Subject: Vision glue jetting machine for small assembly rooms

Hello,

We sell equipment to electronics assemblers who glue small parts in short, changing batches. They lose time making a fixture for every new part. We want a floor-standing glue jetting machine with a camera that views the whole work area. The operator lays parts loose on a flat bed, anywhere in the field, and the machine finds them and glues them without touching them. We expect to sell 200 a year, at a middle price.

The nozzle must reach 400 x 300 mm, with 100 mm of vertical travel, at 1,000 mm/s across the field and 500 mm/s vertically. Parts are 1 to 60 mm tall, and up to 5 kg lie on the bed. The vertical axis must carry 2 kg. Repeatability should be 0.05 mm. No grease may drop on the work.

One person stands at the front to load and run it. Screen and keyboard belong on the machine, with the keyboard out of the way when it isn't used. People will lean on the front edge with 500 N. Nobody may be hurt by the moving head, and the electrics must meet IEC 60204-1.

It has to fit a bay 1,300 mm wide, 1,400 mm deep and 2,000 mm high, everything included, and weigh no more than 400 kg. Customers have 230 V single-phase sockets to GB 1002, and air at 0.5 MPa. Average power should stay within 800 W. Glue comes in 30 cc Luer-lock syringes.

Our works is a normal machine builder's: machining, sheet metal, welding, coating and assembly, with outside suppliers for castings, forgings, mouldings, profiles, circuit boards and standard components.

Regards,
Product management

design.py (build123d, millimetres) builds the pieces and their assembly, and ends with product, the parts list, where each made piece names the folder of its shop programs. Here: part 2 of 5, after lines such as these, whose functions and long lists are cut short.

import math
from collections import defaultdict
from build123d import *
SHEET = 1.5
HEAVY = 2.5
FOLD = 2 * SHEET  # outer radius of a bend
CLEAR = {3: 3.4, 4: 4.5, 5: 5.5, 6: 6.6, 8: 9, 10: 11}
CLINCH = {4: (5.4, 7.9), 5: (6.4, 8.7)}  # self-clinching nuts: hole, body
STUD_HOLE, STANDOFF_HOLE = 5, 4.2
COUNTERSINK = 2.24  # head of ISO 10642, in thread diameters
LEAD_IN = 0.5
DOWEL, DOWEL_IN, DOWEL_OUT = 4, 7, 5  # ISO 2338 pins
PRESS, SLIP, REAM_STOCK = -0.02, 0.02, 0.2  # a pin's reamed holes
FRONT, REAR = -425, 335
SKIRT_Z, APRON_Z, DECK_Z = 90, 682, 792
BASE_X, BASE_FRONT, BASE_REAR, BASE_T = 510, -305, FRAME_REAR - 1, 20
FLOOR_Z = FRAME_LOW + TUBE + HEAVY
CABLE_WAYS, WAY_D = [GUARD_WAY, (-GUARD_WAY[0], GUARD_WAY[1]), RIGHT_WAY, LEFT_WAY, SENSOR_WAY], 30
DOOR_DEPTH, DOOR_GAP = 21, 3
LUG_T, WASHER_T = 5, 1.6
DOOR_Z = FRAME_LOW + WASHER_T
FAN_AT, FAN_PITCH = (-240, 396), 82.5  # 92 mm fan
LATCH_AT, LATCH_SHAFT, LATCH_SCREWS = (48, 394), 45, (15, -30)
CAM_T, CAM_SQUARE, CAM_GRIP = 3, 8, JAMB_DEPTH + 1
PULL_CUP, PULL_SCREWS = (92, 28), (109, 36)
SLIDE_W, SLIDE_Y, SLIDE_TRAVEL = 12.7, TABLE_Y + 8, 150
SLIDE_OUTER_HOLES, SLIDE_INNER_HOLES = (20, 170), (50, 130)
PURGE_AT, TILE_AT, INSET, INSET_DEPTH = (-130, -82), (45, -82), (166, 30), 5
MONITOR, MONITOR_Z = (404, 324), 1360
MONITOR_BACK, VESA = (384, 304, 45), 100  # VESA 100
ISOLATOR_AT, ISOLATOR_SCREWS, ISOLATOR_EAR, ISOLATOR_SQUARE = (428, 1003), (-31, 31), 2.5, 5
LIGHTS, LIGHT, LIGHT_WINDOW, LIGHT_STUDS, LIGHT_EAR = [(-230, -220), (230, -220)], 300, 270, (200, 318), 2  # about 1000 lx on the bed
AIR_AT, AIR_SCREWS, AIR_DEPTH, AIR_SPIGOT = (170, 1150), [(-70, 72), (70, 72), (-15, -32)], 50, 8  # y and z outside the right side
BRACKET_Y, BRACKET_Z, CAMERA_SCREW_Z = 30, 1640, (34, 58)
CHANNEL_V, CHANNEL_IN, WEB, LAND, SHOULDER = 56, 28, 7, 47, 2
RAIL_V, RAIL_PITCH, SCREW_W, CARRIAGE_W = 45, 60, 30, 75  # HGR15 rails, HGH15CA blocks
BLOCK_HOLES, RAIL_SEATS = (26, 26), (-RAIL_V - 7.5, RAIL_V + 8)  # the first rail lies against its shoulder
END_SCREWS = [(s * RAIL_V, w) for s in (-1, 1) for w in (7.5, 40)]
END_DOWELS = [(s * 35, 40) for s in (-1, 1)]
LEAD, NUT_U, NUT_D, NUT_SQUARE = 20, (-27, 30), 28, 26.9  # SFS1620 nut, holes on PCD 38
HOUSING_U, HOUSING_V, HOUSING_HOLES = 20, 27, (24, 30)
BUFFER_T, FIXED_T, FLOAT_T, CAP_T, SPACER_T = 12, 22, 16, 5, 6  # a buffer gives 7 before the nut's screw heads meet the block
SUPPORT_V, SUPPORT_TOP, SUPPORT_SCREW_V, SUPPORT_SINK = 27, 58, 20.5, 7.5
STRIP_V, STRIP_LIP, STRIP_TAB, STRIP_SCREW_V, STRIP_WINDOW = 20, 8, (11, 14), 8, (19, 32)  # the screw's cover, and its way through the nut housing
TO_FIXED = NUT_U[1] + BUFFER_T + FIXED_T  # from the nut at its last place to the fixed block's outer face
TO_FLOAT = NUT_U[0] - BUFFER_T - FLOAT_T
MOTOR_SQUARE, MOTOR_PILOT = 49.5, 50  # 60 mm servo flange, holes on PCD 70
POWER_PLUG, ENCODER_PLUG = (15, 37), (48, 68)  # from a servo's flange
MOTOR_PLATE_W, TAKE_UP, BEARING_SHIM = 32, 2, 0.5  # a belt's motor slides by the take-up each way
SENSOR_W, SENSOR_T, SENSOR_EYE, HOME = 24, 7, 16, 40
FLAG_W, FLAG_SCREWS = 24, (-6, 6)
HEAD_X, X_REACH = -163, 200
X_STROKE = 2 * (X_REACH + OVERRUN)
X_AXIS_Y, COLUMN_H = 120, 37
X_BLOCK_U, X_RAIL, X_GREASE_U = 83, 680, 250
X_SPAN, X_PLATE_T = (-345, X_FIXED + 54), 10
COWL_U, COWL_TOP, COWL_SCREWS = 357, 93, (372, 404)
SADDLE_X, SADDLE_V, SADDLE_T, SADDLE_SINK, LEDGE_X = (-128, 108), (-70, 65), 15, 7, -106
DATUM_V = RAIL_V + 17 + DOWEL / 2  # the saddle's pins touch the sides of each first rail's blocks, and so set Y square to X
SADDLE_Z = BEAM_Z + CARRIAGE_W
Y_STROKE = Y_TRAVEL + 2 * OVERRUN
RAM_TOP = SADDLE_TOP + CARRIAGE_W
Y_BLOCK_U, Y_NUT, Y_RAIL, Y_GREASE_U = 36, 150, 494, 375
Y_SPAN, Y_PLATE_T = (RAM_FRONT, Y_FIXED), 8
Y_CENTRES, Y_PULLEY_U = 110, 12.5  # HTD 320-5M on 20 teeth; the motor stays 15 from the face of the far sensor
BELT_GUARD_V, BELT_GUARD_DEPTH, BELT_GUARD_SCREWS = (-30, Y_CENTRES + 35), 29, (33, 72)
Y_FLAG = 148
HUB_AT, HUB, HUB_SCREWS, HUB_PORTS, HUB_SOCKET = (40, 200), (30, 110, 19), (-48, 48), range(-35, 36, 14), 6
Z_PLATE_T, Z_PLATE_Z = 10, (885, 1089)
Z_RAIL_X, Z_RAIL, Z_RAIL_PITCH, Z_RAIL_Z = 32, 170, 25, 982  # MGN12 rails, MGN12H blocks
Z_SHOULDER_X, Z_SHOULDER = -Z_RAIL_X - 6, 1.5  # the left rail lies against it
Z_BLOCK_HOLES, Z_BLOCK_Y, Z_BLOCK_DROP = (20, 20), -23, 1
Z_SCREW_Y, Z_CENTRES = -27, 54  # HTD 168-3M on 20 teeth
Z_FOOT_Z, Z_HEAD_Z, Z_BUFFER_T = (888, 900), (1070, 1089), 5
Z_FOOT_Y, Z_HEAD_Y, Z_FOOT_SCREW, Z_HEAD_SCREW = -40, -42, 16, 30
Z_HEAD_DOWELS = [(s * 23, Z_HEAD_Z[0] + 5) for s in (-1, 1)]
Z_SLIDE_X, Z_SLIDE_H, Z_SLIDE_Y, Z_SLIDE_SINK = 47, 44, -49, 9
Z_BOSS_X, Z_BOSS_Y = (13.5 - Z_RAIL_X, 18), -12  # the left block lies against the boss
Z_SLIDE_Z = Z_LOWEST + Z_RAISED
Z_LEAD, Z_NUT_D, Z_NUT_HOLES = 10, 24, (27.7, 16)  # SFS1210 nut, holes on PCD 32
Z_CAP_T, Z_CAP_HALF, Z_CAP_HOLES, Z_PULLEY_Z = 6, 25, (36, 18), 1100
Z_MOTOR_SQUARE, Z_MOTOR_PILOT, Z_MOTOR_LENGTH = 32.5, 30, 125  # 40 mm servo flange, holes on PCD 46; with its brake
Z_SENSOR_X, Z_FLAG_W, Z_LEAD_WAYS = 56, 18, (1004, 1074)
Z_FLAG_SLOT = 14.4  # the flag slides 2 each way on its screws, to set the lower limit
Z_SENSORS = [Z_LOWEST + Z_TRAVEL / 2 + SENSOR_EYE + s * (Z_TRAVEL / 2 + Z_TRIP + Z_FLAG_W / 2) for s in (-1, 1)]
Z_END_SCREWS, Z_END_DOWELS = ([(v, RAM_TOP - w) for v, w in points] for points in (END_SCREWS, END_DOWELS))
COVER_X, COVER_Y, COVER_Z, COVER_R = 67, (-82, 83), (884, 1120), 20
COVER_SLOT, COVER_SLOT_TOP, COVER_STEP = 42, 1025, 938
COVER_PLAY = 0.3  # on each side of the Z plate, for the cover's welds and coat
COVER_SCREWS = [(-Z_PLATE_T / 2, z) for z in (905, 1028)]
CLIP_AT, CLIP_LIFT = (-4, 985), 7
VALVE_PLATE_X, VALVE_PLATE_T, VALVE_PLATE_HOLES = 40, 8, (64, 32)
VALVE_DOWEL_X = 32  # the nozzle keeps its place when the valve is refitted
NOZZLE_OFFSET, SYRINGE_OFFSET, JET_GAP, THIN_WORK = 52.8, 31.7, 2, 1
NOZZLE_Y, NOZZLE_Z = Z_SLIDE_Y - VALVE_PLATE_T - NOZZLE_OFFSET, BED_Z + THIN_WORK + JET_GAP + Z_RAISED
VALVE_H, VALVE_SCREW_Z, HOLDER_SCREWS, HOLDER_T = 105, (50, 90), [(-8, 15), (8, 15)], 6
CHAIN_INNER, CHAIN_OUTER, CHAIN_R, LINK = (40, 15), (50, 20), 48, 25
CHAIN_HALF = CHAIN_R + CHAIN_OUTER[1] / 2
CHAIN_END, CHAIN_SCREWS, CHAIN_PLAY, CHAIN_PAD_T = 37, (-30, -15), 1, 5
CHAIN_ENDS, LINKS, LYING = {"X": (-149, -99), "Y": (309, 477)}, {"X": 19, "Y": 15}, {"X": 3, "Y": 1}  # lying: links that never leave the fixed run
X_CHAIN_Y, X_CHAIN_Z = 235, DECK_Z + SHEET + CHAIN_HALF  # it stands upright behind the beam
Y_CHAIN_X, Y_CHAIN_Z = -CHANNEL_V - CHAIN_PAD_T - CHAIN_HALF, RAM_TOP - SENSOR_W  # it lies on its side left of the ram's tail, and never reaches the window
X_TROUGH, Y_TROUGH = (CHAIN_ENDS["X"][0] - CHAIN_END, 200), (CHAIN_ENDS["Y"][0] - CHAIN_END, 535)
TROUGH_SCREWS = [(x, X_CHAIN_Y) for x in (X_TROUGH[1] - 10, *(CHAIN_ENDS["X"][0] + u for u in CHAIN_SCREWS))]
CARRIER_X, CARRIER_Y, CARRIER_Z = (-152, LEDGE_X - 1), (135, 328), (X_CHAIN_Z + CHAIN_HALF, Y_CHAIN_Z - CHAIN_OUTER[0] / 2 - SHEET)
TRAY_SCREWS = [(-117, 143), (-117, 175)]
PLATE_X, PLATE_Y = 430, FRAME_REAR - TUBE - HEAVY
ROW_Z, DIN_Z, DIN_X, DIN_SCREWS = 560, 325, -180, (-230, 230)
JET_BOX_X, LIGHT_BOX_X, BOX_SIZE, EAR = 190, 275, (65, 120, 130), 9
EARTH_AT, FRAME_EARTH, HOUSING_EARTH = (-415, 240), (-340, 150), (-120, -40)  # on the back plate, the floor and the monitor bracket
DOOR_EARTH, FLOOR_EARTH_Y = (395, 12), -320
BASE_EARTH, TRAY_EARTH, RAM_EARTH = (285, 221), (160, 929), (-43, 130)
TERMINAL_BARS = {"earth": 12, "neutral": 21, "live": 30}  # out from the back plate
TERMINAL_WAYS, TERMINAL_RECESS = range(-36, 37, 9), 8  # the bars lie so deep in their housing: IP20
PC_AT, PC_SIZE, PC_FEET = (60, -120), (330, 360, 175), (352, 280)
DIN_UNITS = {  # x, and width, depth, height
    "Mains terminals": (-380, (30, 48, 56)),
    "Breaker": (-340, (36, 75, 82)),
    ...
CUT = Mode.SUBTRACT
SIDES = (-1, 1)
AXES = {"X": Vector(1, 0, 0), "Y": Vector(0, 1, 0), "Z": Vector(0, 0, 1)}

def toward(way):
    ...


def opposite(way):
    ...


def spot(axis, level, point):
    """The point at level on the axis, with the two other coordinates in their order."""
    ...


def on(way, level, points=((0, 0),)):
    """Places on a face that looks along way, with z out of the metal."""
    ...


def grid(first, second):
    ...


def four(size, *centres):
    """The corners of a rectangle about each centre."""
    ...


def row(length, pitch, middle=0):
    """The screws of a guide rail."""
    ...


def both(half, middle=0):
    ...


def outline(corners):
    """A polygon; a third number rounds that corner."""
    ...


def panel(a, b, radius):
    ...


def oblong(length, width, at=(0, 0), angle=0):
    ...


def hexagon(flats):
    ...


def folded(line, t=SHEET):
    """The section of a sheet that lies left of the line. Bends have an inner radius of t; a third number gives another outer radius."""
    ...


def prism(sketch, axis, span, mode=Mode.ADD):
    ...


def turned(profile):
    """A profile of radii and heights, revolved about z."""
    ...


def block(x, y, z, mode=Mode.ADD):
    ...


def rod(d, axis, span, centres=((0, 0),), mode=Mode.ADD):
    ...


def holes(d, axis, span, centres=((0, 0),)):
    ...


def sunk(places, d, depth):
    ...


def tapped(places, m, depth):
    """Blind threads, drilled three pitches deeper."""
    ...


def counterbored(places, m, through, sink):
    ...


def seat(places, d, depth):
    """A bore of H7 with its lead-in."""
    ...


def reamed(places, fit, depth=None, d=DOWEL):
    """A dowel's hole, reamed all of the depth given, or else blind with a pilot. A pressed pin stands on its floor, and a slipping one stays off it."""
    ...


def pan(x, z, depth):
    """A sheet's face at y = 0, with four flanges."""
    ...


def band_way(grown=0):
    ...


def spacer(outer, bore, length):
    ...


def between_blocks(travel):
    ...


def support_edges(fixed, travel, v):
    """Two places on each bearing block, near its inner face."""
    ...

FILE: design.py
def screw_cover(travel):
    """It shuts the channel over the ball screw but for 9 mm, and under the ram it catches the grease. From the fixed block's outer face."""
    top, (tab, v) = SUPPORT_TOP + SHEET, STRIP_TAB
    far, near = -FIXED_T - between_blocks(travel), -FIXED_T
    with BuildPart() as cover:
        prism(folded([(STRIP_V, top - STRIP_LIP), (STRIP_V, top), (-STRIP_V, top), (-STRIP_V, top - STRIP_LIP)]), "X", (far + 1, near - 1))
        prism(panel((far - tab, near + tab), both(v), 2), "Z", (SUPPORT_TOP, top))
        holes(CLEAR[3], "Z", (SUPPORT_TOP, top), support_edges(0, travel, STRIP_SCREW_V))
    return cover.part


def make_x_screw_cover():
    return screw_cover(X_STROKE)


def make_y_screw_cover():
    return screw_cover(Y_STROKE)


def make_bearing_cap():
    with BuildPart() as cap:
        prism(panel(both(20), both(20), 4), "X", (0, CAP_T))
        holes(23, "X", (0, CAP_T))
        holes(CLEAR[4], "X", (0, CAP_T), four((NUT_SQUARE, NUT_SQUARE)))
    return cap.part


def make_bearing_spacer():
    return spacer(16, 12.1, SPACER_T)


def motor_plate(thickness, reach):
    """A plate on a channel's end that carries a 60 mm servo."""
    prism(panel((-CHANNEL_V, reach), both(MOTOR_PLATE_W, SCREW_W), 3), "X", (0, thickness))
    holes(CLEAR[6], "X", (0, thickness), END_SCREWS)


def motor_slots(axis, thickness, at, pilot, square, m, angle=0):
    """The motor slides in these to tension its belt."""
    for width, centre in [(pilot + 0.4, at)] + [(CLEAR[m], corner) for corner in four((square, square), at)]:
        prism(oblong(width + 2 * TAKE_UP, width, centre, angle), axis, (0, thickness), CUT)


def make_x_motor_plate():
    with BuildPart() as plate:
        motor_plate(X_PLATE_T, CHANNEL_V)
        seat(on("+X", X_PLATE_T, [(0, SCREW_W)]), MOTOR_PILOT, X_PLATE_T)
        holes(5, "X", (0, X_PLATE_T), four((MOTOR_SQUARE, MOTOR_SQUARE), (0, SCREW_W)))
        reamed(on("-X", 0, END_DOWELS), SLIP, X_PLATE_T)
    return plate.part


def make_y_motor_plate():
    with BuildPart() as plate:  # it is the bearing cap too
        motor_plate(Y_PLATE_T, BELT_GUARD_V[1] + 1)
        motor_slots("X", Y_PLATE_T, (Y_CENTRES, SCREW_W), MOTOR_PILOT, MOTOR_SQUARE, 5)
        holes(23, "X", (0, Y_PLATE_T), [(0, SCREW_W)])
        holes(CLEAR[4], "X", (0, Y_PLATE_T), four((NUT_SQUARE, NUT_SQUARE), (0, SCREW_W)))
        holes(4, "X", (0, Y_PLATE_T), grid(BELT_GUARD_SCREWS, [SCREW_W]))
    return plate.part


def make_belt_guard():
    with BuildPart() as guard:
        pan(BELT_GUARD_V, both(MOTOR_PLATE_W), BELT_GUARD_DEPTH)
        holes(CLEAR[4], "Y", (0, SHEET), grid(BELT_GUARD_SCREWS, [0]))
    return guard.part


def make_guard_spacer():
    return spacer(9, CLEAR[4], BELT_GUARD_DEPTH - SHEET)


def make_coupling_cowl():
    v, low, end = CHANNEL_V + SHEET, LAND + SHOULDER + 2, X_SPAN[1] - 0.5
    with BuildPart() as cowl:
        prism(folded([(v, 12), (v, COWL_TOP), (-v, COWL_TOP), (-v, 12)]), "X", (COWL_U + FOLD, end - FOLD))
        prism(folded([(end, low), (end, COWL_TOP), (COWL_U, COWL_TOP), (COWL_U, low)]), "Y", both(v - FOLD))
        block((COWL_U, COWL_U + SHEET), both(SUPPORT_V + 2), (low, SUPPORT_TOP + 3), CUT)
        holes(CLEAR[3], "Y", both(v), grid(COWL_SCREWS, [SENSOR_W]))
    return cowl.part


def saddle_holes():
    """The saddle's screws and pins, about the crossing of the two axes."""
    return {
        "x blocks": four(BLOCK_HOLES, *grid(both(X_BLOCK_U), both(RAIL_V))),
        "x nut": four(HOUSING_HOLES, (X_BLOCK_U, 0)),
        "x pins": grid(both(X_BLOCK_U), [-DATUM_V]),
        "y blocks": four(BLOCK_HOLES, *grid(both(RAIL_V), both(Y_BLOCK_U))),
        "y nut": four(HOUSING_HOLES[::-1], (0, Y_NUT - X_AXIS_Y)),
        "y pins": grid([-DATUM_V], both(RAIL_V)),
        "flag": [(X_BLOCK_U, Y_FLAG - X_AXIS_Y + y) for y in FLAG_SCREWS],
        "tray": [(x, y - X_AXIS_Y) for x, y in TRAY_SCREWS],
    }


def make_saddle():
    top, at = SADDLE_T, saddle_holes()
    with BuildPart() as saddle:
        prism(panel(SADDLE_X, SADDLE_V, 4), "Z", (0, top))
        block((SADDLE_X[0], LEDGE_X), SADDLE_V, (CARRIER_Z[0] - SADDLE_Z, top), CUT)  # the cable tray's ledge
        counterbored(on("+Z", top, at["x blocks"]), 4, top, SADDLE_SINK)
        counterbored(on("+Z", top, at["x nut"]), 5, top, SADDLE_SINK)
        counterbored(on("-Z", 0, at["y blocks"]), 4, top, SADDLE_SINK)
        counterbored(on("-Z", 0, at["y nut"]), 5, top, SADDLE_SINK)
        reamed(on("-Z", 0, at["x pins"]) + on("+Z", top, at["y pins"]), PRESS)
        holes(4, "Z", (0, top), at["tray"])
        tapped(on("+Z", top, at["flag"]), 3, 8)
        tapped(on("+Y", SADDLE_V[1], grid(FLAG_SCREWS, [top / 2])), 3, 8)
    return saddle.part


def make_x_flag():
    with BuildPart() as flag:
        prism(panel(both(FLAG_W / 2), (-47, 6), 2), "Y", (0, SHEET))
        holes(CLEAR[3], "Y", (0, SHEET), grid(FLAG_SCREWS, [0]))
    return flag.part


def make_y_flag():
    x = CHANNEL_V + SENSOR_T + 2 - X_BLOCK_U
    with BuildPart() as flag:
        prism(folded([(x, 40), (x, 0), (7, 0)]), "Y", both(FLAG_W / 2))
        holes(CLEAR[3], "Z", (0, SHEET), grid([0], FLAG_SCREWS))
    return flag.part


def make_cable_tray():
    (left, right), (low, top) = CARRIER_X, CARRIER_Z
    with BuildPart() as tray:  # it tows the X chain and carries the Y chain's trough
        prism(folded([(left, top), (left, low), (right, low)], HEAVY), "Y", CARRIER_Y)
        holes(CLEAR[4], "Z", (low, low + HEAVY), TRAY_SCREWS)
        holes(CLEAR[3], "Z", (low, low + HEAVY), [(CHAIN_ENDS["X"][1] + u, X_CHAIN_Y) for u in CHAIN_SCREWS])
        holes(STUD_HOLE, "X", (left, left + HEAVY), [TRAY_EARTH])
    return tray.part


def make_x_trough():
    near, far = both(CHAIN_OUTER[0] / 2 + CHAIN_PLAY + SHEET, X_CHAIN_Y)
    with BuildPart() as trough:
        prism(folded([(near, 26), (near, 0), (far, 0), (far, 26)]), "X", X_TROUGH)
        holes(CLEAR[3], "Z", (0, SHEET), TROUGH_SCREWS)
    return trough.part


def make_y_trough():
    (left, right), low = both(CHAIN_HALF + SHEET, Y_CHAIN_X), CARRIER_Z[1]
    with BuildPart() as trough:
        prism(folded([(left, low + 42), (left, low), (right + CHAIN_PLAY, low), (right + CHAIN_PLAY, low + 14)]), "Y", Y_TROUGH)
        holes(CLEAR[3], "X", (left, left + SHEET), [(CHAIN_ENDS["Y"][0] + u, Y_CHAIN_Z) for u in CHAIN_SCREWS])
    return trough.part


def make_chain_pad():
    with BuildPart() as pad:  # it holds the Y chain's moving end off the ram, over the trough's rim
        prism(panel((-CHAIN_END - 1, -5), both(10), 2), "Z", (0, CHAIN_PAD_T))
        holes(3.6, "Z", (0, CHAIN_PAD_T), grid(CHAIN_SCREWS, [0]))
    return pad.part


# Z axis


def z_support_screws():
    return grid(both(Z_FOOT_SCREW), [sum(Z_FOOT_Z) / 2]), grid(both(Z_HEAD_SCREW), [sum(Z_HEAD_Z) / 2])


def make_z_plate():
    through, face, x = (-Z_PLATE_T, 0), -Z_PLATE_T - Z_SHOULDER, COVER_X - SHEET - COVER_PLAY
    with BuildPart() as plate:
        prism(panel(both(x), Z_PLATE_Z, 3), "Y", (face, 0))
        block((Z_SHOULDER_X, x), (face, -Z_PLATE_T), Z_PLATE_Z, CUT)
        counterbored(on("-Y", face, Z_END_SCREWS), 6, -face, 6.5 + Z_SHOULDER)
        reamed(on("+Y", 0, Z_END_DOWELS), SLIP, Z_PLATE_T)
        reamed(on("-Y", -Z_PLATE_T, Z_HEAD_DOWELS), PRESS, Z_PLATE_T)
        holes(3, "Y", through, grid(both(Z_RAIL_X), row(Z_RAIL, Z_RAIL_PITCH, Z_RAIL_Z)) + grid([Z_SENSOR_X], Z_SENSORS))
        holes(5, "Y", through, sum(z_support_screws(), []))
        holes(12, "Y", through, grid([Z_SENSOR_X], Z_LEAD_WAYS))
        tapped(on("+X", x, COVER_SCREWS) + on("-X", -x, COVER_SCREWS), 4, 8)
    return plate.part


def make_z_head_block():
    with BuildPart() as housing:
        block(both(Z_HEAD_SCREW + 7), (Z_HEAD_Y, -Z_PLATE_T), Z_HEAD_Z)
        holes(17, "Z", Z_HEAD_Z, [(0, Z_SCREW_Y)])
        seat(on("+Z", Z_HEAD_Z[1], [(0, Z_SCREW_Y)]), 22, 14 + BEARING_SHIM)  # a matched pair of 708
        tapped(on("+Z", Z_HEAD_Z[1], four(Z_CAP_HOLES, (0, Z_SCREW_Y))), 4, 8)
        holes(CLEAR[5], "Y", (Z_HEAD_Y, -Z_PLATE_T), z_support_screws()[1])
        reamed(on("+Y", -Z_PLATE_T, Z_HEAD_DOWELS), SLIP)
    return housing.part


def make_z_foot_block():
    with BuildPart() as housing:
        block(both(Z_FOOT_SCREW + 7), (Z_FOOT_Y, -Z_PLATE_T), Z_FOOT_Z)
        holes(14, "Z", Z_FOOT_Z, [(0, Z_SCREW_Y)])
        seat(on("-Z", Z_FOOT_Z[0], [(0, Z_SCREW_Y)]), 19, 8)  # 626
        holes(CLEAR[5], "Y", (Z_FOOT_Y, -Z_PLATE_T), z_support_screws()[0])
    return housing.part


def make_z_spacer():
    return spacer(12, 8.1, Z_CAP_T)


def make_z_motor_plate():
    with BuildPart() as plate:  # it is the bearing cap too
        prism(panel(both(Z_CAP_HALF), (Z_HEAD_Y - Z_SCREW_Y, Z_CENTRES + Z_CAP_HALF), 4), "Z", (0, Z_CAP_T))
        holes(17, "Z", (0, Z_CAP_T))
        holes(CLEAR[4], "Z", (0, Z_CAP_T), four(Z_CAP_HOLES))
        motor_slots("Z", Z_CAP_T, (0, Z_CENTRES), Z_MOTOR_PILOT, Z_MOTOR_SQUARE, 4, 90)
    return plate.part


def make_z_slide():
    top = Z_SLIDE_H / 2
    with BuildPart() as slide:
        block(both(Z_SLIDE_X), (Z_SLIDE_Y, Z_BLOCK_Y), both(top))
        block(Z_BOSS_X, (Z_BLOCK_Y, Z_BOSS_Y), both(top))
        seat(on("+Z", top, [(0, Z_SCREW_Y)]), Z_NUT_D, 40)
        holes(16, "Z", both(top), [(0, Z_SCREW_Y)])
        tapped(on("+Z", top, four(Z_NUT_HOLES, (0, Z_SCREW_Y))), 4, 12)
        counterbored(on("-Y", Z_SLIDE_Y, four(Z_BLOCK_HOLES, *grid(both(Z_RAIL_X), [-Z_BLOCK_DROP]))), 3, Z_BLOCK_Y - Z_SLIDE_Y, Z_SLIDE_SINK)
        tapped(on("-Y", Z_SLIDE_Y, four(VALVE_PLATE_HOLES)), 4, 10)
        reamed(on("-Y", Z_SLIDE_Y, grid(both(VALVE_DOWEL_X), [0])), PRESS)
        tapped(on("+X", Z_SLIDE_X, grid([Z_BLOCK_Y - 9], both(3.5))), 3, 8)
    return slide.part


def make_z_flag():
    y = -Z_PLATE_T - SENSOR_T - 2.5
    with BuildPart() as flag:
        prism(folded([(Z_SENSOR_X + 6, y), (Z_SLIDE_X, y), (Z_SLIDE_X, Z_BLOCK_Y - 15)]), "Z", both(Z_FLAG_W / 2))
        prism(oblong(Z_FLAG_SLOT, CLEAR[3], (Z_BLOCK_Y - 9, 0), 90), "X", (Z_SLIDE_X, Z_SLIDE_X + SHEET), CUT)
    return flag.part


# Head


def make_valve_plate():
    through = (-VALVE_PLATE_T, 0)
    with BuildPart() as plate:
        prism(panel(both(VALVE_PLATE_X), (32, Z_SLIDE_Z + Z_SLIDE_H / 2 - NOZZLE_Z), 4), "Y", through)
        holes(CLEAR[4], "Y", through, four(VALVE_PLATE_HOLES, (0, Z_SLIDE_Z - NOZZLE_Z)))
        counterbored(on("+Y", 0, grid([0], VALVE_SCREW_Z)), 4, VALVE_PLATE_T, 4.5)
        reamed(on("+Y", 0, grid(both(VALVE_DOWEL_X), [Z_SLIDE_Z - NOZZLE_Z])), SLIP, VALVE_PLATE_T)
    return plate.part


def make_syringe_holder():
    with BuildPart() as holder:
        prism(outline([(-17, 21, 3), (-17, -SYRINGE_OFFSET - 17, 16), (17, -SYRINGE_OFFSET - 17, 16), (17, 21, 3)]), "Z", (0, HOLDER_T))
        holes(26, "Z", (0, HOLDER_T), [(0, -SYRINGE_OFFSET)])  # 30 cc barrel
        holes(18, "Z", (0, HOLDER_T))
        holes(CLEAR[4], "Z", (0, HOLDER_T), HOLDER_SCREWS)
    return holder.part


def make_cover_wrap():
    (front, rear), (low, top) = COVER_Y, COVER_Z
    with BuildPart() as wrap:
        prism(folded([(rear, RAM_TOP + 26), (rear, top), (front, top, COVER_R), (front, low)]), "X", both(COVER_X - SHEET))
        prism(panel(both(COVER_SLOT), (low - 10, COVER_SLOT_TOP), 4), "Y", (front, front + SHEET), CUT)
    return wrap.part


def make_cover_baffle():
    front, rear = COVER_Y
    with BuildPart() as baffle:  # with the motor plate it shuts the belt in
        block(both(COVER_X - SHEET), (front + SHEET, rear - SHEET), (0, SHEET))
        prism(panel(both(Z_CAP_HALF + 2), (Z_HEAD_Y - 2, Z_SCREW_Y + Z_CENTRES + Z_CAP_HALF + 2), 4), "Z", (0, SHEET), CUT)
    return baffle.part


def make_cover_side():
    (front, rear), (low, top) = COVER_Y, COVER_Z
    with BuildPart() as side:
        prism(outline([(rear, COVER_STEP, 3), (rear, top, FOLD), (front, top, COVER_R), (front, low), (1, low, 3), (1, COVER_STEP, 8)]), "X", both(SHEET / 2))
        holes(CLEAR[4], "X", both(SHEET / 2), COVER_SCREWS)
    return side.part


# Standard parts

CAP_HEAD = {3: (5.5, 2.5), 4: (7, 3), 5: (8.5, 4), 6: (10, 5), 8: (13, 6), 10: (16, 8)}  # ISO 4762: head, key
BUTTON_KEY = {3: 2, 4: 2.5, 5: 3}  # ISO 7380


def make_cap_screw(m, length):
    head, key = CAP_HEAD[m]
    with BuildPart() as screw:
        turned([(0, -length), (m / 2 - 0.4, -length), (m / 2, 0.4 - length), (m / 2, 0), (head / 2, 0), (head / 2, 0.9 * m), (0.45 * head, m), (0, m)])
        prism(hexagon(key), "Z", (0.45 * m, m), CUT)
    return screw.part


def make_button_screw(m, length):
    with BuildPart() as screw:
        turned([(0, -length), (m / 2 - 0.4, -length), (m / 2, 0.4 - length), (m / 2, 0), (0.95 * m, 0), (0.9 * m, 0.2 * m), (0.42 * m, 0.55 * m), (0, 0.55 * m)])
        prism(hexagon(BUTTON_KEY[m]), "Z", (0.2 * m, m), CUT)
    return screw.part


def make_countersunk_screw(m, length):
    r = m * COUNTERSINK / 2
    with BuildPart() as screw:
        turned([(0, -length), (m / 2 - 0.4, -length), (m / 2, 0.4 - length), (m / 2, m / 2 - r), (r, 0), (0, 0)])
        prism(hexagon(BUTTON_KEY[m]), "Z", (-0.4 * m, 0), CUT)
    return screw.part


def make_set_screw(m, length):
    with BuildPart() as screw:
        turned([(0, -length), (m / 2 - 0.4, -length), (m / 2, 0.4 - length), (m / 2, 0), (0, 0)])
        prism(hexagon(m / 2), "Z", (-m / 2, 0), CUT)
    return screw.part


def make_nut(m, flats, height):
    with BuildPart() as nut:
        prism(hexagon(flats), "Z", (0, height))
        holes(m, "Z", (0, height))
    return nut.part


def make_locking_nut(m, flats, height, overall):
    with BuildPart() as nut:
        prism(hexagon(flats), "Z", (0, height))
        turned([(0, height), (0.47 * flats, height), (0.4 * flats, overall), (0, overall)])
        holes(m, "Z", (0, overall))
    return nut.part


def make_clinch_nut(m):
    shank, body = CLINCH[m]
    with BuildPart() as nut:
        turned([(m / 2, -0.9), (shank / 2, -0.9), (shank / 2, 0), (body / 2, 0), (body / 2, 2), (m / 2, 2)])
    return nut.part


def make_stud():
    with BuildPart() as stud:
        turned([(0, 0), (2.5, 0), (2.5, 9.4), (1.9, 10), (0, 10)])
    return stud.part


def make_dowel(d, length):
    with BuildPart() as pin:
        rod(d, "Z", (0, length))
        chamfer(pin.edges().filter_by(GeomType.CIRCLE), d / 10)
    return pin.part


def make_band_grommet():
    with BuildPart() as grommet:
        prism(band_way(0.4), "Z", (-BASE_T - 1, 0))
        prism(band_way(3), "Z", (0, 1))
        prism(band_way(-2), "Z", (-BASE_T - 1, 1), CUT)
    return grommet.part


def make_grommet():
    r = WAY_D / 2
    with BuildPart() as grommet:
        turned([(r - 2.5, -BASE_T - 1), (r - 0.5, -BASE_T - 1), (r + 0.4, 1 - BASE_T), (r + 0.4, 0), (r + 3, 0), (r + 3, 1.5), (r - 1.5, 1.5), (r - 2.5, 0.5)])
    return grommet.part


def make_ring(bore, outside, width):
    """A washer, a buffer or a standoff."""
    with BuildPart() as ring:
        rod(outside, "Z", (0, width))
        holes(bore, "Z", (0, width))
    return ring.part


def make_inner_ring(bore, outside, width):
    """With its raceway."""
    with BuildPart() as ring:
        add(make_ring(bore, bore + 0.32 * (outside - bore), width))
        with Locations((0, 0, width / 2)):
            Torus((bore + outside) / 4, (outside - bore) / 8 + 0.05, mode=CUT)
    return ring.part


def make_outer_ring(bore, outside, width):
    """With its row of balls and its seals."""
    with BuildPart() as ring:
        add(make_ring(bore + 0.32 * (outside - bore) + 0.2, outside, width))
        with Locations((0, 0, width / 2)):
            Torus((bore + outside) / 4, (outside - bore) / 8)
    return ring.part


def make_circlip(groove, outside, width):
    with BuildPart() as clip:
        add(make_ring(groove, outside, width))
        block((0, outside), both(0.1 * groove), (0, width), CUT)
    return clip.part


def make_shoulder_screw():
    with BuildPart() as screw:
        turned([(0, -LUG_T), (2.5, -LUG_T), (2.5, 0), (3, 0), (3, 4), (5, 4), (5, 8.5), (0, 8.5)])
        prism(hexagon(3), "Z", (6, 8.5), CUT)
    return screw.part


def make_gland():
    with BuildPart() as gland:
        turned([(0, -8), (8, -8), (8, 0), (7.6, 0), (7.6, 5.5), (10.6, 5.5), (10.6, 19), (7.6, 25), (0, 25)])
        prism(hexagon(19), "Z", (0, 3.5))
        holes(8.5, "Z", (-8, 25))
    return gland.part


def make_foot():
    with BuildPart() as foot:
        turned([(0, 0), (50, 0), (50, 9), (41, 17), (13, 27), (8, 27), (8, SKIRT_Z + 40), (0, SKIRT_Z + 40)])
        prism(hexagon(19), "Z", (27, 37))
    return foot.part


# Guides and drives


def make_rail(length, pitch=RAIL_PITCH, width=15, height=15, m=4, sink=(7.5, 5.3)):
    with BuildPart() as rail:
        block(both(length / 2), both(width / 2), (0, height))
        for side in SIDES:  # ball tracks
            block(both(length / 2), (side * width / 2, side * (width / 2 - 1.5)), (0.5 * height, 0.75 * height), CUT)
        screws = grid(row(length, pitch), [0])
        holes(CLEAR[m], "Z", (0, height), screws)
        sunk(on("+Z", height, screws), *sink)
    return rail.part


def make_guide_block(size=(61.4, 34, 28), clear=4.3, width=15, height=15, pattern=BLOCK_HOLES, m=4, depth=5):
    span = both(size[0] / 2)
    with BuildPart() as carriage:
        block(span, both(size[1] / 2 - 0.5), (clear, size[2] - 0.5))  # end caps and wipers
        block(both(0.34 * size[0]), both(size[1] / 2), (clear, size[2]))
        block(span, both(width / 2 + 0.03), (0, height + 0.03), CUT)
        for side in SIDES:  # rows of balls
            block(span, (side * (width / 2 + 0.03), side * (width / 2 - 1.4)), (0.5 * height + 0.03, 0.75 * height - 0.03))
        sunk(on("+Z", size[2], four(pattern)), m, depth)
    return carriage.part


def make_ball_screw(travel):
    """16 x 20, from the fixed block's outer face."""
    far = TO_FLOAT - travel - TO_FIXED
    with BuildPart() as screw:
        rod(16, "X", (far + FLOAT_T, -16))
        rod(14, "X", (far + 9, far + FLOAT_T))
        rod(12, "X", (-16, SPACER_T + 6.5))
        rod(10, "X", (far + 1, 32))
        rod(9.6, "X", (far - 0.1, far + 1))  # DIN 471 groove
        rod(10, "X", (far - 2, far - 0.1))
        ends = screw.edges().filter_by(GeomType.CIRCLE).sort_by(Axis.X)
        chamfer([ends[0], ends[-1]], LEAD_IN)
        block((SPACER_T + 7, 32), (4.5, 6), both(5), CUT)  # flat
    return screw.part


def make_ball_nut():
    with BuildPart() as nut:
        rod(48, "X", (HOUSING_U, NUT_U[1]))
        block((HOUSING_U, NUT_U[1]), both(25), both(20), Mode.INTERSECT)
        rod(NUT_D - 0.04, "X", (NUT_U[0], HOUSING_U))
        rod(6, "Y", (20, HOUSING_V), [((HOUSING_U + NUT_U[1]) / 2, 0)])  # flush grease nipple
        holes(16.1, "X", NUT_U)
        holes(CLEAR[5], "X", (HOUSING_U, NUT_U[1]), four((NUT_SQUARE, NUT_SQUARE)))
    return nut.part


def make_z_ball_screw():
    foot, head, top = Z_FOOT_Z[0], Z_HEAD_Z[1] - 14, Z_PULLEY_Z + 15
    with BuildPart() as screw:
        groove = [(3, foot + 0.2), (2.85, foot + 0.2), (2.85, foot + 1), (3, foot + 1)]  # DIN 471
        turned([(0, foot - 1), (2.5, foot - 1), (3, foot - LEAD_IN), *groove, (3, foot + 7), (4.5, foot + 7), (4.5, Z_FOOT_Z[1]), (6, Z_FOOT_Z[1]), (6, head), (4, head), (4, Z_PULLEY_Z), (3, Z_PULLEY_Z), (3, top - LEAD_IN), (2.5, top), (0, top)])
        block(both(3), (-4, -2.5), (Z_PULLEY_Z + 0.5, top), CUT)  # flat
    return screw.part


def make_z_ball_nut():
    with BuildPart() as nut:
        rod(40, "Z", (0, 10))
        block(both(21), both(15), (0, 10), Mode.INTERSECT)
        rod(Z_NUT_D - 0.04, "Z", (-38.5, 0))
        holes(12.1, "Z", (-38.5, 10))
        holes(CLEAR[4], "Z", (0, 10), four(Z_NUT_HOLES))
    return nut.part


def make_servo(size, length, flange, pilot, square, m, shaft, brake=False):
    """The stator with its encoder and plugs; the flange's face is x = 0."""
    h, notch = size / 2, square / 2 - CAP_HEAD[m][0] / 2 - 1
    with BuildPart() as servo:
        prism(panel(both(h), both(h), 3), "X", (0, length))
        for i, j in grid(SIDES, SIDES):  # room for the flange screws
            block((flange, length), (i * notch, i * h), (j * notch, j * h), CUT)
        rod(pilot - 0.04, "X", (-3, 0))
        block(POWER_PLUG, (h, h + 12), (2, 14))
        block(ENCODER_PLUG, (h, h + 12), (-14, -2))
        if brake:
            block(ENCODER_PLUG, both(6), (h, h + 10))
        holes(CLEAR[m], "X", (0, flange), four((square, square)))
        holes(shaft + 0.06, "X", (-3, 0.6 * length))
        holes(size / 2 + 1, "X", (11.97, 0.5 * length + 0.03))
    return servo.part


def make_rotor(size, length, shaft, reach):
    with BuildPart() as rotor:
        rod(shaft, "X", (-reach, 0.6 * length - 1))
        chamfer(rotor.edges().filter_by(GeomType.CIRCLE), LEAD_IN)
        rod(size / 2, "X", (12, 0.5 * length))
        block((-reach, -8), (shaft / 2 - 0.5, shaft), both(shaft), CUT)  # flat
    return rotor.part


def make_coupling():
    with BuildPart() as coupling:
        turned([(5, 0), (17, 0), (17, 12), (15, 12), (15, 14), (17, 14), (17, 21), (15, 21), (15, 23), (17, 23), (17, 35), (7, 35), (7, 18), (5, 18)])
        for span in ((0, 11), (24, 35)):  # clamping slits
            block((0, 17), both(0.6), span, CUT)
    return coupling.part


def pulley_radius(pitch):
    """Over the tips of 20 HTD teeth."""
    return 10 * pitch / math.pi - {3: 0.38, 5: 0.57}[pitch]


def make_pulley(pitch, bore, hub, width, m):
    r, low = pulley_radius(pitch), 2 * m + 1
    with BuildPart() as pulley:
        rod(2 * r, "Z", (low, low + width))
        with Locations((0, 0, low + width / 2)), PolarLocations(r - 0.1 * pitch, 20):
            Cylinder(0.3 * pitch, width, mode=CUT)
        rod(hub, "Z", (0, low - 1))
        for z in (low - 1, low + width):  # flanges
            rod(2 * r + 4, "Z", (z, z + 1))
        holes(bore, "Z", (0, low + width + 1))
        for axis in "XY":
            holes(m, axis, (0, hub / 2), [(0, m)])
    return pulley.part


def make_belt(pitch, centres, width):
    inside, back = 2 * pulley_radius(pitch), 0.35 * pitch
    with BuildPart() as belt:  # without its teeth
        prism(oblong(centres + inside + 2 * back, inside + 2 * back, (centres / 2, 0)), "Z", (0, width))
        prism(oblong(centres + inside, inside, (centres / 2, 0)), "Z", (0, width), CUT)
    return belt.part


def make_sensor():
    """A flat inductive switch; it senses at y = SENSOR_EYE, and its lead leaves at y = -6."""
    with BuildPart() as sensor:
        prism(panel(both(6), (-6, 22), 1), "Z", (0, SENSOR_T))
        counterbored(on("+Z", SENSOR_T), 3, SENSOR_T, 3)
    return sensor.part


def make_sensor_hub():
    x, y, z = HUB
    with BuildPart() as hub:
        prism(panel(both(x / 2), both(y / 2), 4), "Z", (0, z))
        rod(10, "Z", (z, z + HUB_SOCKET), grid([0], HUB_PORTS))  # M8 ports; the sixth is capped
        holes(CLEAR[4], "Z", (0, z), grid([0], HUB_SCREWS))
    return hub.part


def make_chain(lying):
    """An energy chain's bend about y, with a link of the moving run above and so many of the fixed run below."""
    (width, height), (room, rise) = CHAIN_OUTER, CHAIN_INNER
    links = [Rot(0, angle, 0) * Pos(0, 0, CHAIN_R) for angle in range(15, 180, 30)]
    links += [Pos(-LINK / 2, 0, CHAIN_R), *(Pos(-LINK * (k + 0.5), 0, -CHAIN_R) for k in range(lying))]
    with BuildPart() as chain:
        for band in ((-width / 2, -room / 2), (room / 2, width / 2)):
            upper, lower = (panel(band, both(height / 2, z), 2) for z in (CHAIN_R, -CHAIN_R))
            revolve(Plane.YZ * upper, Axis.Y, 180)
            prism(upper, "X", (-LINK, 0))
            prism(lower, "X", (-LINK * lying, 0))
        with Locations(*links), Locations(*[(0, 0, z) for z in both((height + rise) / 4 - 0.25)]):  # cross bars
            Box(LINK / 2, (width + room) / 2, (height - rise) / 2 - 0.5)
    return chain.part


def make_chain_end():
    (width, height), (room, rise) = CHAIN_OUTER, CHAIN_INNER
    with BuildPart() as bracket:  # the lines are tied to it
        prism(panel(both(width / 2 - 1), both(height / 2), 1), "X", (-CHAIN_END, 0))
        block((-CHAIN_END, 0), both(room / 2), (-rise / 2, height / 2), CUT)
        with Locations(*on("+Z", -rise / 2, grid(CHAIN_SCREWS, [0]))):
            CounterSinkHole(CLEAR[3] / 2, 3 * COUNTERSINK / 2, counter_sink_angle=90)
    return bracket.part


# Jet valve, from the nozzle's tip


def make_valve_body():
    with BuildPart() as body:
        prism(panel(both(14), (-13, NOZZLE_OFFSET), 2), "Z", (58, VALVE_H))
        block(both(14), (13, NOZZLE_OFFSET), (24, 58))
        block((14, 31), (-6, 20), (50, 100))  # solenoid
        rod(10, "X", (-26, -14), [(4, 94), (4, 74)])  # plug and jet air fitting
        sunk(on("+Y", NOZZLE_OFFSET, grid([0], VALVE_SCREW_Z)), 4, 11)
        sunk(on("+Z", VALVE_H, HOLDER_SCREWS), 4, 8)
    return body.part

def make_fluid_body():
    with BuildPart() as body:
        prism(panel(both(14), both(13), 3), "Z", (10, 58))
        rod(8, "Y", (-SYRINGE_OFFSET, -13), [(0, 18)])  # feed elbow
        rod(10, "Z", (13, 32), [(0, -SYRINGE_OFFSET)])
        holes(4, "Z", (24, 32), [(0, -SYRINGE_OFFSET)])  # Luer socket
        holes(2, "Z", (16, 24), [(0, -SYRINGE_OFFSET)])
        holes(1.6, "Y", (-SYRINGE_OFFSET, 0), [(0, 18)])
        holes(2, "Z", (10, 20))
    return body.part


def make_nozzle():
    with BuildPart() as nozzle:
        turned([(0.25, 0), (1, 0), (2, 3), (9, 3), (10, 4), (10, 10), (1, 10), (0.25, 2)])
    return nozzle.part


def make_micrometer():
    with BuildPart() as knob:
        turned([(0, 0), (8, 0), (8, 8), (5.5, 8), (5.5, 20), (7.5, 26), (7.5, 52), (6, 54), (0, 54)])
    return knob.part


def make_syringe():
    with BuildPart() as barrel:  # with its air cap
        turned([(1, 24), (2, 24), (2, 33), (5, 33), (12.7, 42), (12.7, 144), (17, 144), (17, 151), (4, 151), (4, 157), (1, 157), (1, 147), (11.3, 147), (11.3, 43), (1, 35)])
    return barrel.part


def make_hose_clip():
    with BuildPart() as clip:
        block((-1.5, 0), both(10), both(18))
        block((-CLIP_LIFT - 5, 0), both(4), both(15))
        block(both(3, -CLIP_LIFT), both(4), both(13), CUT)
    return clip.part


# Fittings


def make_fan():
    with BuildPart() as fan:
        prism(panel(both(46), both(46), 5), "Y", (0, 25))
        holes(88, "Y", (0, 25))
        rod(36, "Y", (1, 24))
        block(both(45), (1, 4), both(2))
        block(both(2), (1, 4), both(45))
        for k in range(7):  # blades
            with Locations(Rot(0, k * 360 / 7, 0) * Pos(28, 14, 0) * Rot(35, 0, 0)):
                Box(27, 1.5, 24)
        holes(4, "Y", (0, 25), four((FAN_PITCH, FAN_PITCH)))
    return fan.part


def make_fan_guard():
    eyes = four((FAN_PITCH, FAN_PITCH))
    with BuildPart() as guard:
        for d in (88, 72, 56, 40):
            rod(d, "Y", (-3, -1.4))
            holes(d - 3, "Y", (-3, -1.4))
        rod(28, "Y", (-3, -1.4))
        for angle in (45, -45):
            prism(oblong(FAN_PITCH * math.sqrt(2), 1.6, angle=angle), "Y", (-1.6, 0))
        rod(9, "Y", (-1.6, 0), eyes)
        holes(CLEAR[4], "Y", (-1.6, 0), eyes)
    return guard.part


def make_latch_body():
    with BuildPart() as body:
        prism(oblong(138, 32, angle=90), "Y", (-7, 0))
        chamfer(body.edges().group_by(Axis.Y)[0], 2)
        rod(22, "Y", (0, 20), [(0, LATCH_SHAFT)])
        rod(17, "Y", (-10, -7), [(0, -52)])  # key button
        block(both(0.8), (-10, -8), both(4, -52), CUT)
        holes(12.1, "Y", (-7, 20), [(0, LATCH_SHAFT)])
        sunk(on("+Y", 0, grid([0], LATCH_SCREWS)), 4, 6)
    return body.part


def make_latch_lever():
    end = CAM_GRIP + CAM_T - 0.2
    with BuildPart() as lever:
        prism(oblong(96, 20, (0, -38), 90), "Y", (-12, -7.1))
        chamfer(lever.edges().group_by(Axis.Y)[0], 1.5)
        rod(12, "Y", (-7.1, CAM_GRIP))
        rod(18, "Y", (20.1, CAM_GRIP))
        block(both(CAM_SQUARE / 2), (CAM_GRIP, end), both(CAM_SQUARE / 2))
        sunk(on("+Y", end), 5, 12)
    return lever.part


def make_door_catch():
    with BuildPart() as catch:
        rod(14, "Z", (0, DOOR_DEPTH - SHEET))
        counterbored(on("+Z", DOOR_DEPTH - SHEET), 4, DOOR_DEPTH, DOOR_DEPTH - SHEET - 6)
    return catch.part


def make_pull():
    x, z = PULL_CUP[0] / 2, PULL_CUP[1] / 2
    with BuildPart() as pull:
        prism(panel(both(61), both(24), 4), "Y", (-2, 0))
        prism(panel(both(x), both(z), 3), "Y", (0, 16))
        prism(panel(both(x - 2), both(z - 2), 2), "Y", (-2, 14), CUT)
        block(both(x - 2), (-2, 0), (z - 8, z))  # finger lip
        holes(CLEAR[3], "Y", (-2, 0), four(PULL_SCREWS))
    return pull.part


def make_slide_outer():
    with BuildPart() as outer:
        block((2, SLIDE_W), (0, 202), both(17.5))
        block((2, 6.1), (0, 200), both(15.5), CUT)
        block((2, 11.5), (0, 200), both(13), CUT)
        block((7, 11.5), (184 - SLIDE_TRAVEL, 192 - SLIDE_TRAVEL), both(4))  # out stop
        holes(CLEAR[4], "X", (11.5, SLIDE_W), grid(SLIDE_OUTER_HOLES, [0]))
    return outer.part


def make_slide_inner():
    with BuildPart() as inner:
        block((0, 6), (0, 200), both(15.4))
        block((6, 9), (192, 200), both(4))
        holes(9, "X", (0, 6), grid(SLIDE_OUTER_HOLES, [0]))
        holes(4, "X", (0, 6), grid(SLIDE_INNER_HOLES, [0]))
    return inner.part


def make_keyboard():
    with BuildPart() as keyboard:
        prism(panel(both(180), both(68), 8), "Z", (0, 16))
        with Locations((-45, 0, 18)), GridLocations(19, 21, 13, 5):
            Box(16, 17, 4)
        block((92, 170), both(45), (15, 16), CUT)  # touch pad
    return keyboard.part


def make_monitor():
    (x, z), (back_x, back_z, depth) = MONITOR, MONITOR_BACK
    with BuildPart() as case:
        prism(panel(both(x / 2), both(z / 2), 4), "Y", (-6, 0))
        block(both(back_x / 2), (0, depth), both(back_z / 2))
        block(both(x / 2 - 15), (-6, -2), both(z / 2 - 15), CUT)
        prism(oblong(22, 7, (0, 7.5 - z / 2)), "Y", (-7, -6))  # power key
        sunk(on("+Y", depth, four((VESA, VESA))), 4, 10)
    return case.part


def make_screen():
    with BuildPart() as screen:
        block(both(MONITOR[0] / 2 - 15), (-4, -2), both(MONITOR[1] / 2 - 15))
    return screen.part


def make_isolator():
    with BuildPart() as body:
        block(both(24), (0, ISOLATOR_EAR), both(37))
        block(both(24), (0, 58), both(24))
        holes(12.1, "Y", (0, 4))
        holes(20.1, "Y", (4, 40))
        holes(CLEAR[4], "Y", (0, ISOLATOR_EAR), grid([0], ISOLATOR_SCREWS))
    return body.part


def make_isolator_cam():
    socket = both(ISOLATOR_SQUARE / 2 + 0.03)
    with BuildPart() as cam:  # it opens both poles
        rod(12, "Y", (0.5, 5))
        rod(20, "Y", (4.05, 39.95))
        block(socket, (0, 26), socket, CUT)
    return cam.part


def make_isolator_plate():
    with BuildPart() as plate:
        prism(panel(both(38), both(38), 4), "Y", (-10, 0))
        holes(8.1, "Y", (-10, 0))
        sunk(on("+Y", 0, grid([0], ISOLATOR_SCREWS)), 4, 9)
    return plate.part


def make_isolator_knob():
    with BuildPart() as knob:
        rod(62, "Y", (-18, -10.1))
        prism(oblong(60, 14, angle=90), "Y", (-34, -18))
        rod(8, "Y", (-10.1, 0.1))
        rod(10, "Y", (0.1, 1.2))
        block(both(ISOLATOR_SQUARE / 2), (1.2, 25), both(ISOLATOR_SQUARE / 2))
    return knob.part


def make_stop_body():
    with BuildPart() as body:
        turned([(0, -30), (10, -30), (10, -12), (11, -12), (11, 0), (14.5, 0), (14.5, 6), (12, 8), (12, 11), (7.05, 11), (7.05, 3), (8.6, 3), (8.6, -4), (0, -4)])
    return body.part


def make_stop_button():
    with BuildPart() as button:
        turned([(0, 0), (8.5, 0), (8.5, 3), (7, 3), (7, 15), (17, 15), (17, 24), (13, 27), (0, 28)])
    return button.part


def make_start_key():
    with BuildPart() as key:
        prism(panel(both(18), both(62), 4), "Z", (0, 1.2))
        rod(8, "Z", (-8, 0))
    return key.part


def make_beam_sensor():
    with BuildPart() as sensor:
        block(both(6), both(13), (0, 4))
        block(both(6), both(5), (4, 13))
        holes(CLEAR[3], "Z", (0, 4), grid([0], both(9)))
    return sensor.part


def make_tile():
    with BuildPart() as tile:
        prism(panel(both(INSET[0] / 2 - 1), both(INSET[1] / 2 - 1), 6), "Z", (0, INSET_DEPTH))
    return tile.part


# Vision and controls


def make_camera():
    with BuildPart() as camera:
        block(both(14.5), both(14.5), (25, 67))
        block(both(12), (14.5, BRACKET_Y), (27, 65))  # tripod adapter
        turned([(0, -10), (13, -10), (13, -13), (16, -13), (16, 4), (14.5, 4), (14.5, 19), (12.7, 19), (12.7, 25), (0, 25)])  # C-mount lens
        block(both(8), both(7), (67, 80))  # plug
        sunk(on("+Y", BRACKET_Y, grid([0], CAMERA_SCREW_Z)), 4, 10)
    return camera.part


def make_light_panel():
    with BuildPart() as light:
        prism(panel(both(LIGHT / 2), both(LIGHT_STUDS[1] / 2 + 7), 4), "Z", (0, LIGHT_EAR))
        block(both(LIGHT / 2), both(LIGHT / 2), (0, 2 * CLIP_LIFT))
        holes(CLEAR[5], "Z", (0, LIGHT_EAR), four(LIGHT_STUDS))
    return light.part


def make_computer():
    x, y, z = PC_SIZE
    with BuildPart() as computer:
        block(both(x / 2), both(y / 2), (0, z))
        block(both(x / 2 + 20), both(y / 2 - 20), (0, 2))
        with Locations((0, -y / 2, z / 2)), GridLocations(14, 1, 18, 1):  # air inlet
            Box(6, 6, z - 60, mode=CUT)
        holes(CLEAR[5], "Z", (0, 2), four(PC_FEET))
    return computer.part


def make_panel_unit(size):
    """A drive or controller with two ears, a display, and a strip of plugs above and below."""
    x, y, z = size
    with BuildPart() as unit:
        block(both(x / 2), (-y, 0), both(z / 2))
        block(both(x / 2), (-3, 0), both(z / 2 + 2 * EAR))
        block((x / 2 - 16, x / 2 - 2), (10 - y, -30), both(z / 2 + 10))
        block(both(x / 2 - 6), (-y, 1 - y), (z / 2 - 30, z / 2 - 12), CUT)
        holes(CLEAR[4], "Y", (-3, 0), grid([0], both(z / 2 + EAR)))
    return unit.part


def make_din_rail():
    span = both(DIN_SCREWS[1] + 10)
    with BuildPart() as rail:  # EN 60715, 35 x 7.5
        block(span, (-7.5, 0), both(13.5))
        block(span, (-7.5, -6.5), both(17.5))
        block(span, (-7.5, -1), both(12.5), CUT)
        holes(CLEAR[4], "Y", (-1, 0), grid(DIN_SCREWS, [0]))
    return rail.part


def make_din_unit(name):
    x, y, z = DIN_UNITS[name][1]
    with BuildPart() as unit:
        block(both(x / 2), (12 - y, -4), both(z / 2))
        block(both(x / 2), (-y, -4), both(z / 2 - 12))
        block(both(x / 2), (-7.5, -4), both(15), CUT)  # the clip round the rail
        block(both(x / 2), (-7.5, -6.5), both(17.5), CUT)
    return unit.part


def make_terminal_bar():
    x, _, z = DIN_UNITS["Power terminals"][1]
    with BuildPart() as bar:
        block(both(x / 2 - 3), both(1.5), both(z / 2 - TERMINAL_RECESS))
    return bar.part


def make_power_terminals():
    top, ways = DIN_UNITS["Power terminals"][1][2] / 2, grid(TERMINAL_WAYS, [-out for out in TERMINAL_BARS.values()])
    with BuildPart() as unit:
        add(make_din_unit("Power terminals"))
        add([Pos(0, -out, 0) * make_terminal_bar() for out in TERMINAL_BARS.values()], mode=CUT)
        sunk(on("+Z", top, ways) + on("-Z", -top, ways), 4.5, TERMINAL_RECESS)  # a funnel for each wire
    return unit.part


def make_mains_plug():
    with BuildPart() as plug:
        prism(outline([(-8, 0, 3), (8, 0, 3), (22, 38, 8), (-22, 38, 8)]), "Z", (0, 18))
        for x, y, angle, length in ((-7.9, 28, -30, 18), (7.9, 28, 30, 18), (0, 14, 0, 21)):  # GB 1002 blades
            with Locations(Pos(x, y, 18 + length / 2) * Rot(0, 0, angle)):
                Box(1.5, 6.4, length)
    return plug.part


def make_air_set():
    middle, jet, glue = -23, 30, -50
    with BuildPart() as unit:
        block(both(85), (-3, 0), (-42, 82))
        block(both(85), (8 - AIR_DEPTH, -3), both(18))
        rod(14, "X", (85, 108), [(middle, 0)])  # inlet coupling
        rod(24, "Z", (18, 40), [(68, middle)])  # hand valve
        rod(34, "Z", (-85, -18), [(jet, middle)])  # filter bowl
        rod(8, "Z", (-97, -85), [(jet, middle)])  # drain cock
        rod(28, "Z", (18, 58), grid((jet, glue), [middle]))  # regulator knobs
        rod(34, "Y", (-AIR_DEPTH, 8 - AIR_DEPTH), grid((jet, glue), [0]))  # gauges
        block(both(12, (jet + glue) / 2), both(13, middle), (18, 55))  # dump valve's coil
        rod(WAY_D - 1, "Y", (0, AIR_SPIGOT))  # both outlets and the coil's lead pass the wall in this
        holes(CLEAR[4], "Y", (-3, 0), AIR_SCREWS)
    return unit.part


def make_earth_lug():
    with BuildPart() as lug:
        rod(10, "Z", (0, 1))
        block((0, 18), both(2.5), (0, 1))
        block((9, 18), both(2.5), (1, 5))
        holes(5.3, "Z", (0, 1))
    return lug.part


# Assembly: each copy's place, its body, its joins and its step

PLACES, BODIES, JOINS = defaultdict(list), defaultdict(list), []
HERE = Location()


class Bench:
    """Steps of assembly in their order. Places and ways are given in the frame `at`, and copies belong to `body` unless a step names another."""

    def __init__(self, body="frame", at=HERE):
        self.body, self.at, self.steps = body, at, []

    def copy(self, piece, place, body=None):
        PLACES[piece].append(self.at * place)
        name = f"{piece}-{len(PLACES[piece])}"
        BODIES[body or self.body].append(name)
        return name

    def step(self, names, way, travel, then=()):
        """then: the further moves, in the machine's frame, that lead out of the machine."""
        direction = [round(v) for v in (self.at * Pos(toward(way))).position - self.at.position]
        way_in = {"path": [[v * travel for v in direction], *then]} if then else {"from": direction, "travel": travel}
        self.steps.append({"put": names} | (way_in if self.steps else {}))
        return names

    def put(self, piece, places=HERE, way="+Z", body=None, travel=60, then=()):
        """One copy, or several that don't touch each other."""
        if isinstance(places, Location):
            return self.step([self.copy(piece, places, body)], way, travel, then)[0]
        return self.step([self.copy(piece, place, body) for place in places], way, travel, then)

    def unit(self, way, *parts, travel=60):
        """The parts of one bought unit, each as piece, place and perhaps body."""
        return self.step([self.copy(*part) for part in parts], way, travel)

    def screw(self, piece, way, level, points, body=None, then=()):
        length = piece.rpartition("x")[2]
        return self.put(piece, on(way, level, points), way, body, int(length) + 4 if length.isdigit() else 15, then)

    def bearing(self, size, place, way, rotor, shaft):
        """The outer ring slips into its H7 bore."""
        _, inner = self.unit(way, (f"Bearing {size} outer", place), (f"Bearing {size} inner", place, rotor))
        join("press", inner, shaft)  # on a k5 journal, which is drawn line to line

    def clinch(self, piece, sheet, way, level, points):
        """Nuts are pressed in from the side that they stand on, studs and standoffs from the other."""
        side = way if piece.startswith("Clinch") else opposite(way)
        join("press", self.put(piece, on(way, level, points), side, travel=20), sheet)

    def dowel(self, host, way, level, points, body=None):
        join("press", self.put("Dowel 4x12", [place * Pos(0, 0, -DOWEL_IN) for place in on(way, level, points)], way, body, 15), host)

    def chain_end(self, place, way, nuts=None):
        """A chain's bracket and its screws; nuts: the thickness of the sheet that they pass."""
        place, back = self.at.inverse() * place, opposite(way)
        self.put("Chain end", place, way, travel=25)
        self.put("Countersunk screw M3x12", [place * Pos(u, 0, -CHAIN_INNER[1] / 2) for u in CHAIN_SCREWS], way, travel=25)
        if nuts:
            self.put("Nut M3", [place * nut for nut in on("-Z", -CHAIN_OUTER[1] / 2 - nuts, grid(CHAIN_SCREWS, [0]))], back, travel=15)

    def earth(self, places, way, fastener="Nut M5", then=()):
        for piece, lift in (("Earth lug", 0), ("Toothed washer", 1), (fastener, 1.6)):
            self.put(piece, [self.at.inverse() * place * Pos(0, 0, lift) for place in places], way, travel=15, then=then)

    def clip(self, carrier, way, level, points, width):
        """Clips on a face that looks along way; the lines lie side by side along the axis named width."""
        places = [Plane(spot(way[1], level, p), x_dir=-toward(way), z_dir=AXES[width]).location for p in points]
        join("glue", self.put("Hose clip", places, way), carrier)

    def belt(self, piece, place):
        self.steps.append({"put": [self.copy(piece, place)], "in_place": "wound"})  # an endless belt that slides on with its pulleys

    def take(self, name, group, way="+Z", travel=100, then=()):
        self.steps.append({"group": name, "steps": group.steps})
        self.step([f"@{name}"], way, travel, then)


def join(how, first, second):
    """Joins each of the first copies to each of the second."""
    JOINS.extend([a, b, how] for a in ([first] if isinstance(first, str) else first) for b in ([second] if isinstance(second, str) else second))


def earth_points():
    """Where each ring terminal lies on its stud or screw; its wire leaves along x."""
    x, y = DOOR_EARTH
    points = {
        "back plate": on("-Y", PLATE_Y, [EARTH_AT])[0],
        "frame": Pos(*FRAME_EARTH, FLOOR_Z),
        "housing": Pos(0, 0, MONITOR_Z) * on("+Y", MONITOR_BACK[2] + SHEET, [HOUSING_EARTH])[0] * Rot(0, 0, 180),
        "base": Pos(*BASE_EARTH, DECK_Z) * Rot(0, 0, 180),
        "tray": on("-X", HEAD_X + CARRIER_X[0], [TRAY_EARTH])[0] * Rot(0, 0, -90),
        "ram": Pos(HEAD_X, 0, RAM_TOP) * Pos(RAM_EARTH) * Rot(0, 0, 90),
    }
    for hand, side in zip(("left", "right"), SIDES):
        points[f"{hand} door"] = Pos(side * x, FRONT + y, DOOR_Z + SHEET) * Rot(0, 0, 90 - 90 * side)
        points[f"{hand} floor"] = Pos(side * x, FLOOR_EARTH_Y, FLOOR_Z) * Rot(0, 0, 90 - 90 * side)
    return points


def chain_places(axis, frame, carriage):
    """A chain's bend and its two brackets. The frame's x runs toward the bend and its z toward the moving run."""
    still, moving = CHAIN_ENDS[axis][0], CHAIN_ENDS[axis][1] + carriage
    centre = round((still + moving + LINKS[axis] * LINK - math.pi * CHAIN_R) / 2, 1)
    return {"bend": frame * Pos(centre, 0, 0), "fixed": frame * Pos(still, 0, -CHAIN_R), "moving": frame * Pos(moving, 0, CHAIN_R) * Rot(180, 0, 0)}


EARTHS = earth_points()
CHAINS = {
    "X": chain_places("X", Pos(0, X_CHAIN_Y, X_CHAIN_Z), HEAD_X),
    "Y": chain_places("Y", on("+X", HEAD_X + Y_CHAIN_X, [(0, Y_CHAIN_Z)])[0], 0),
}
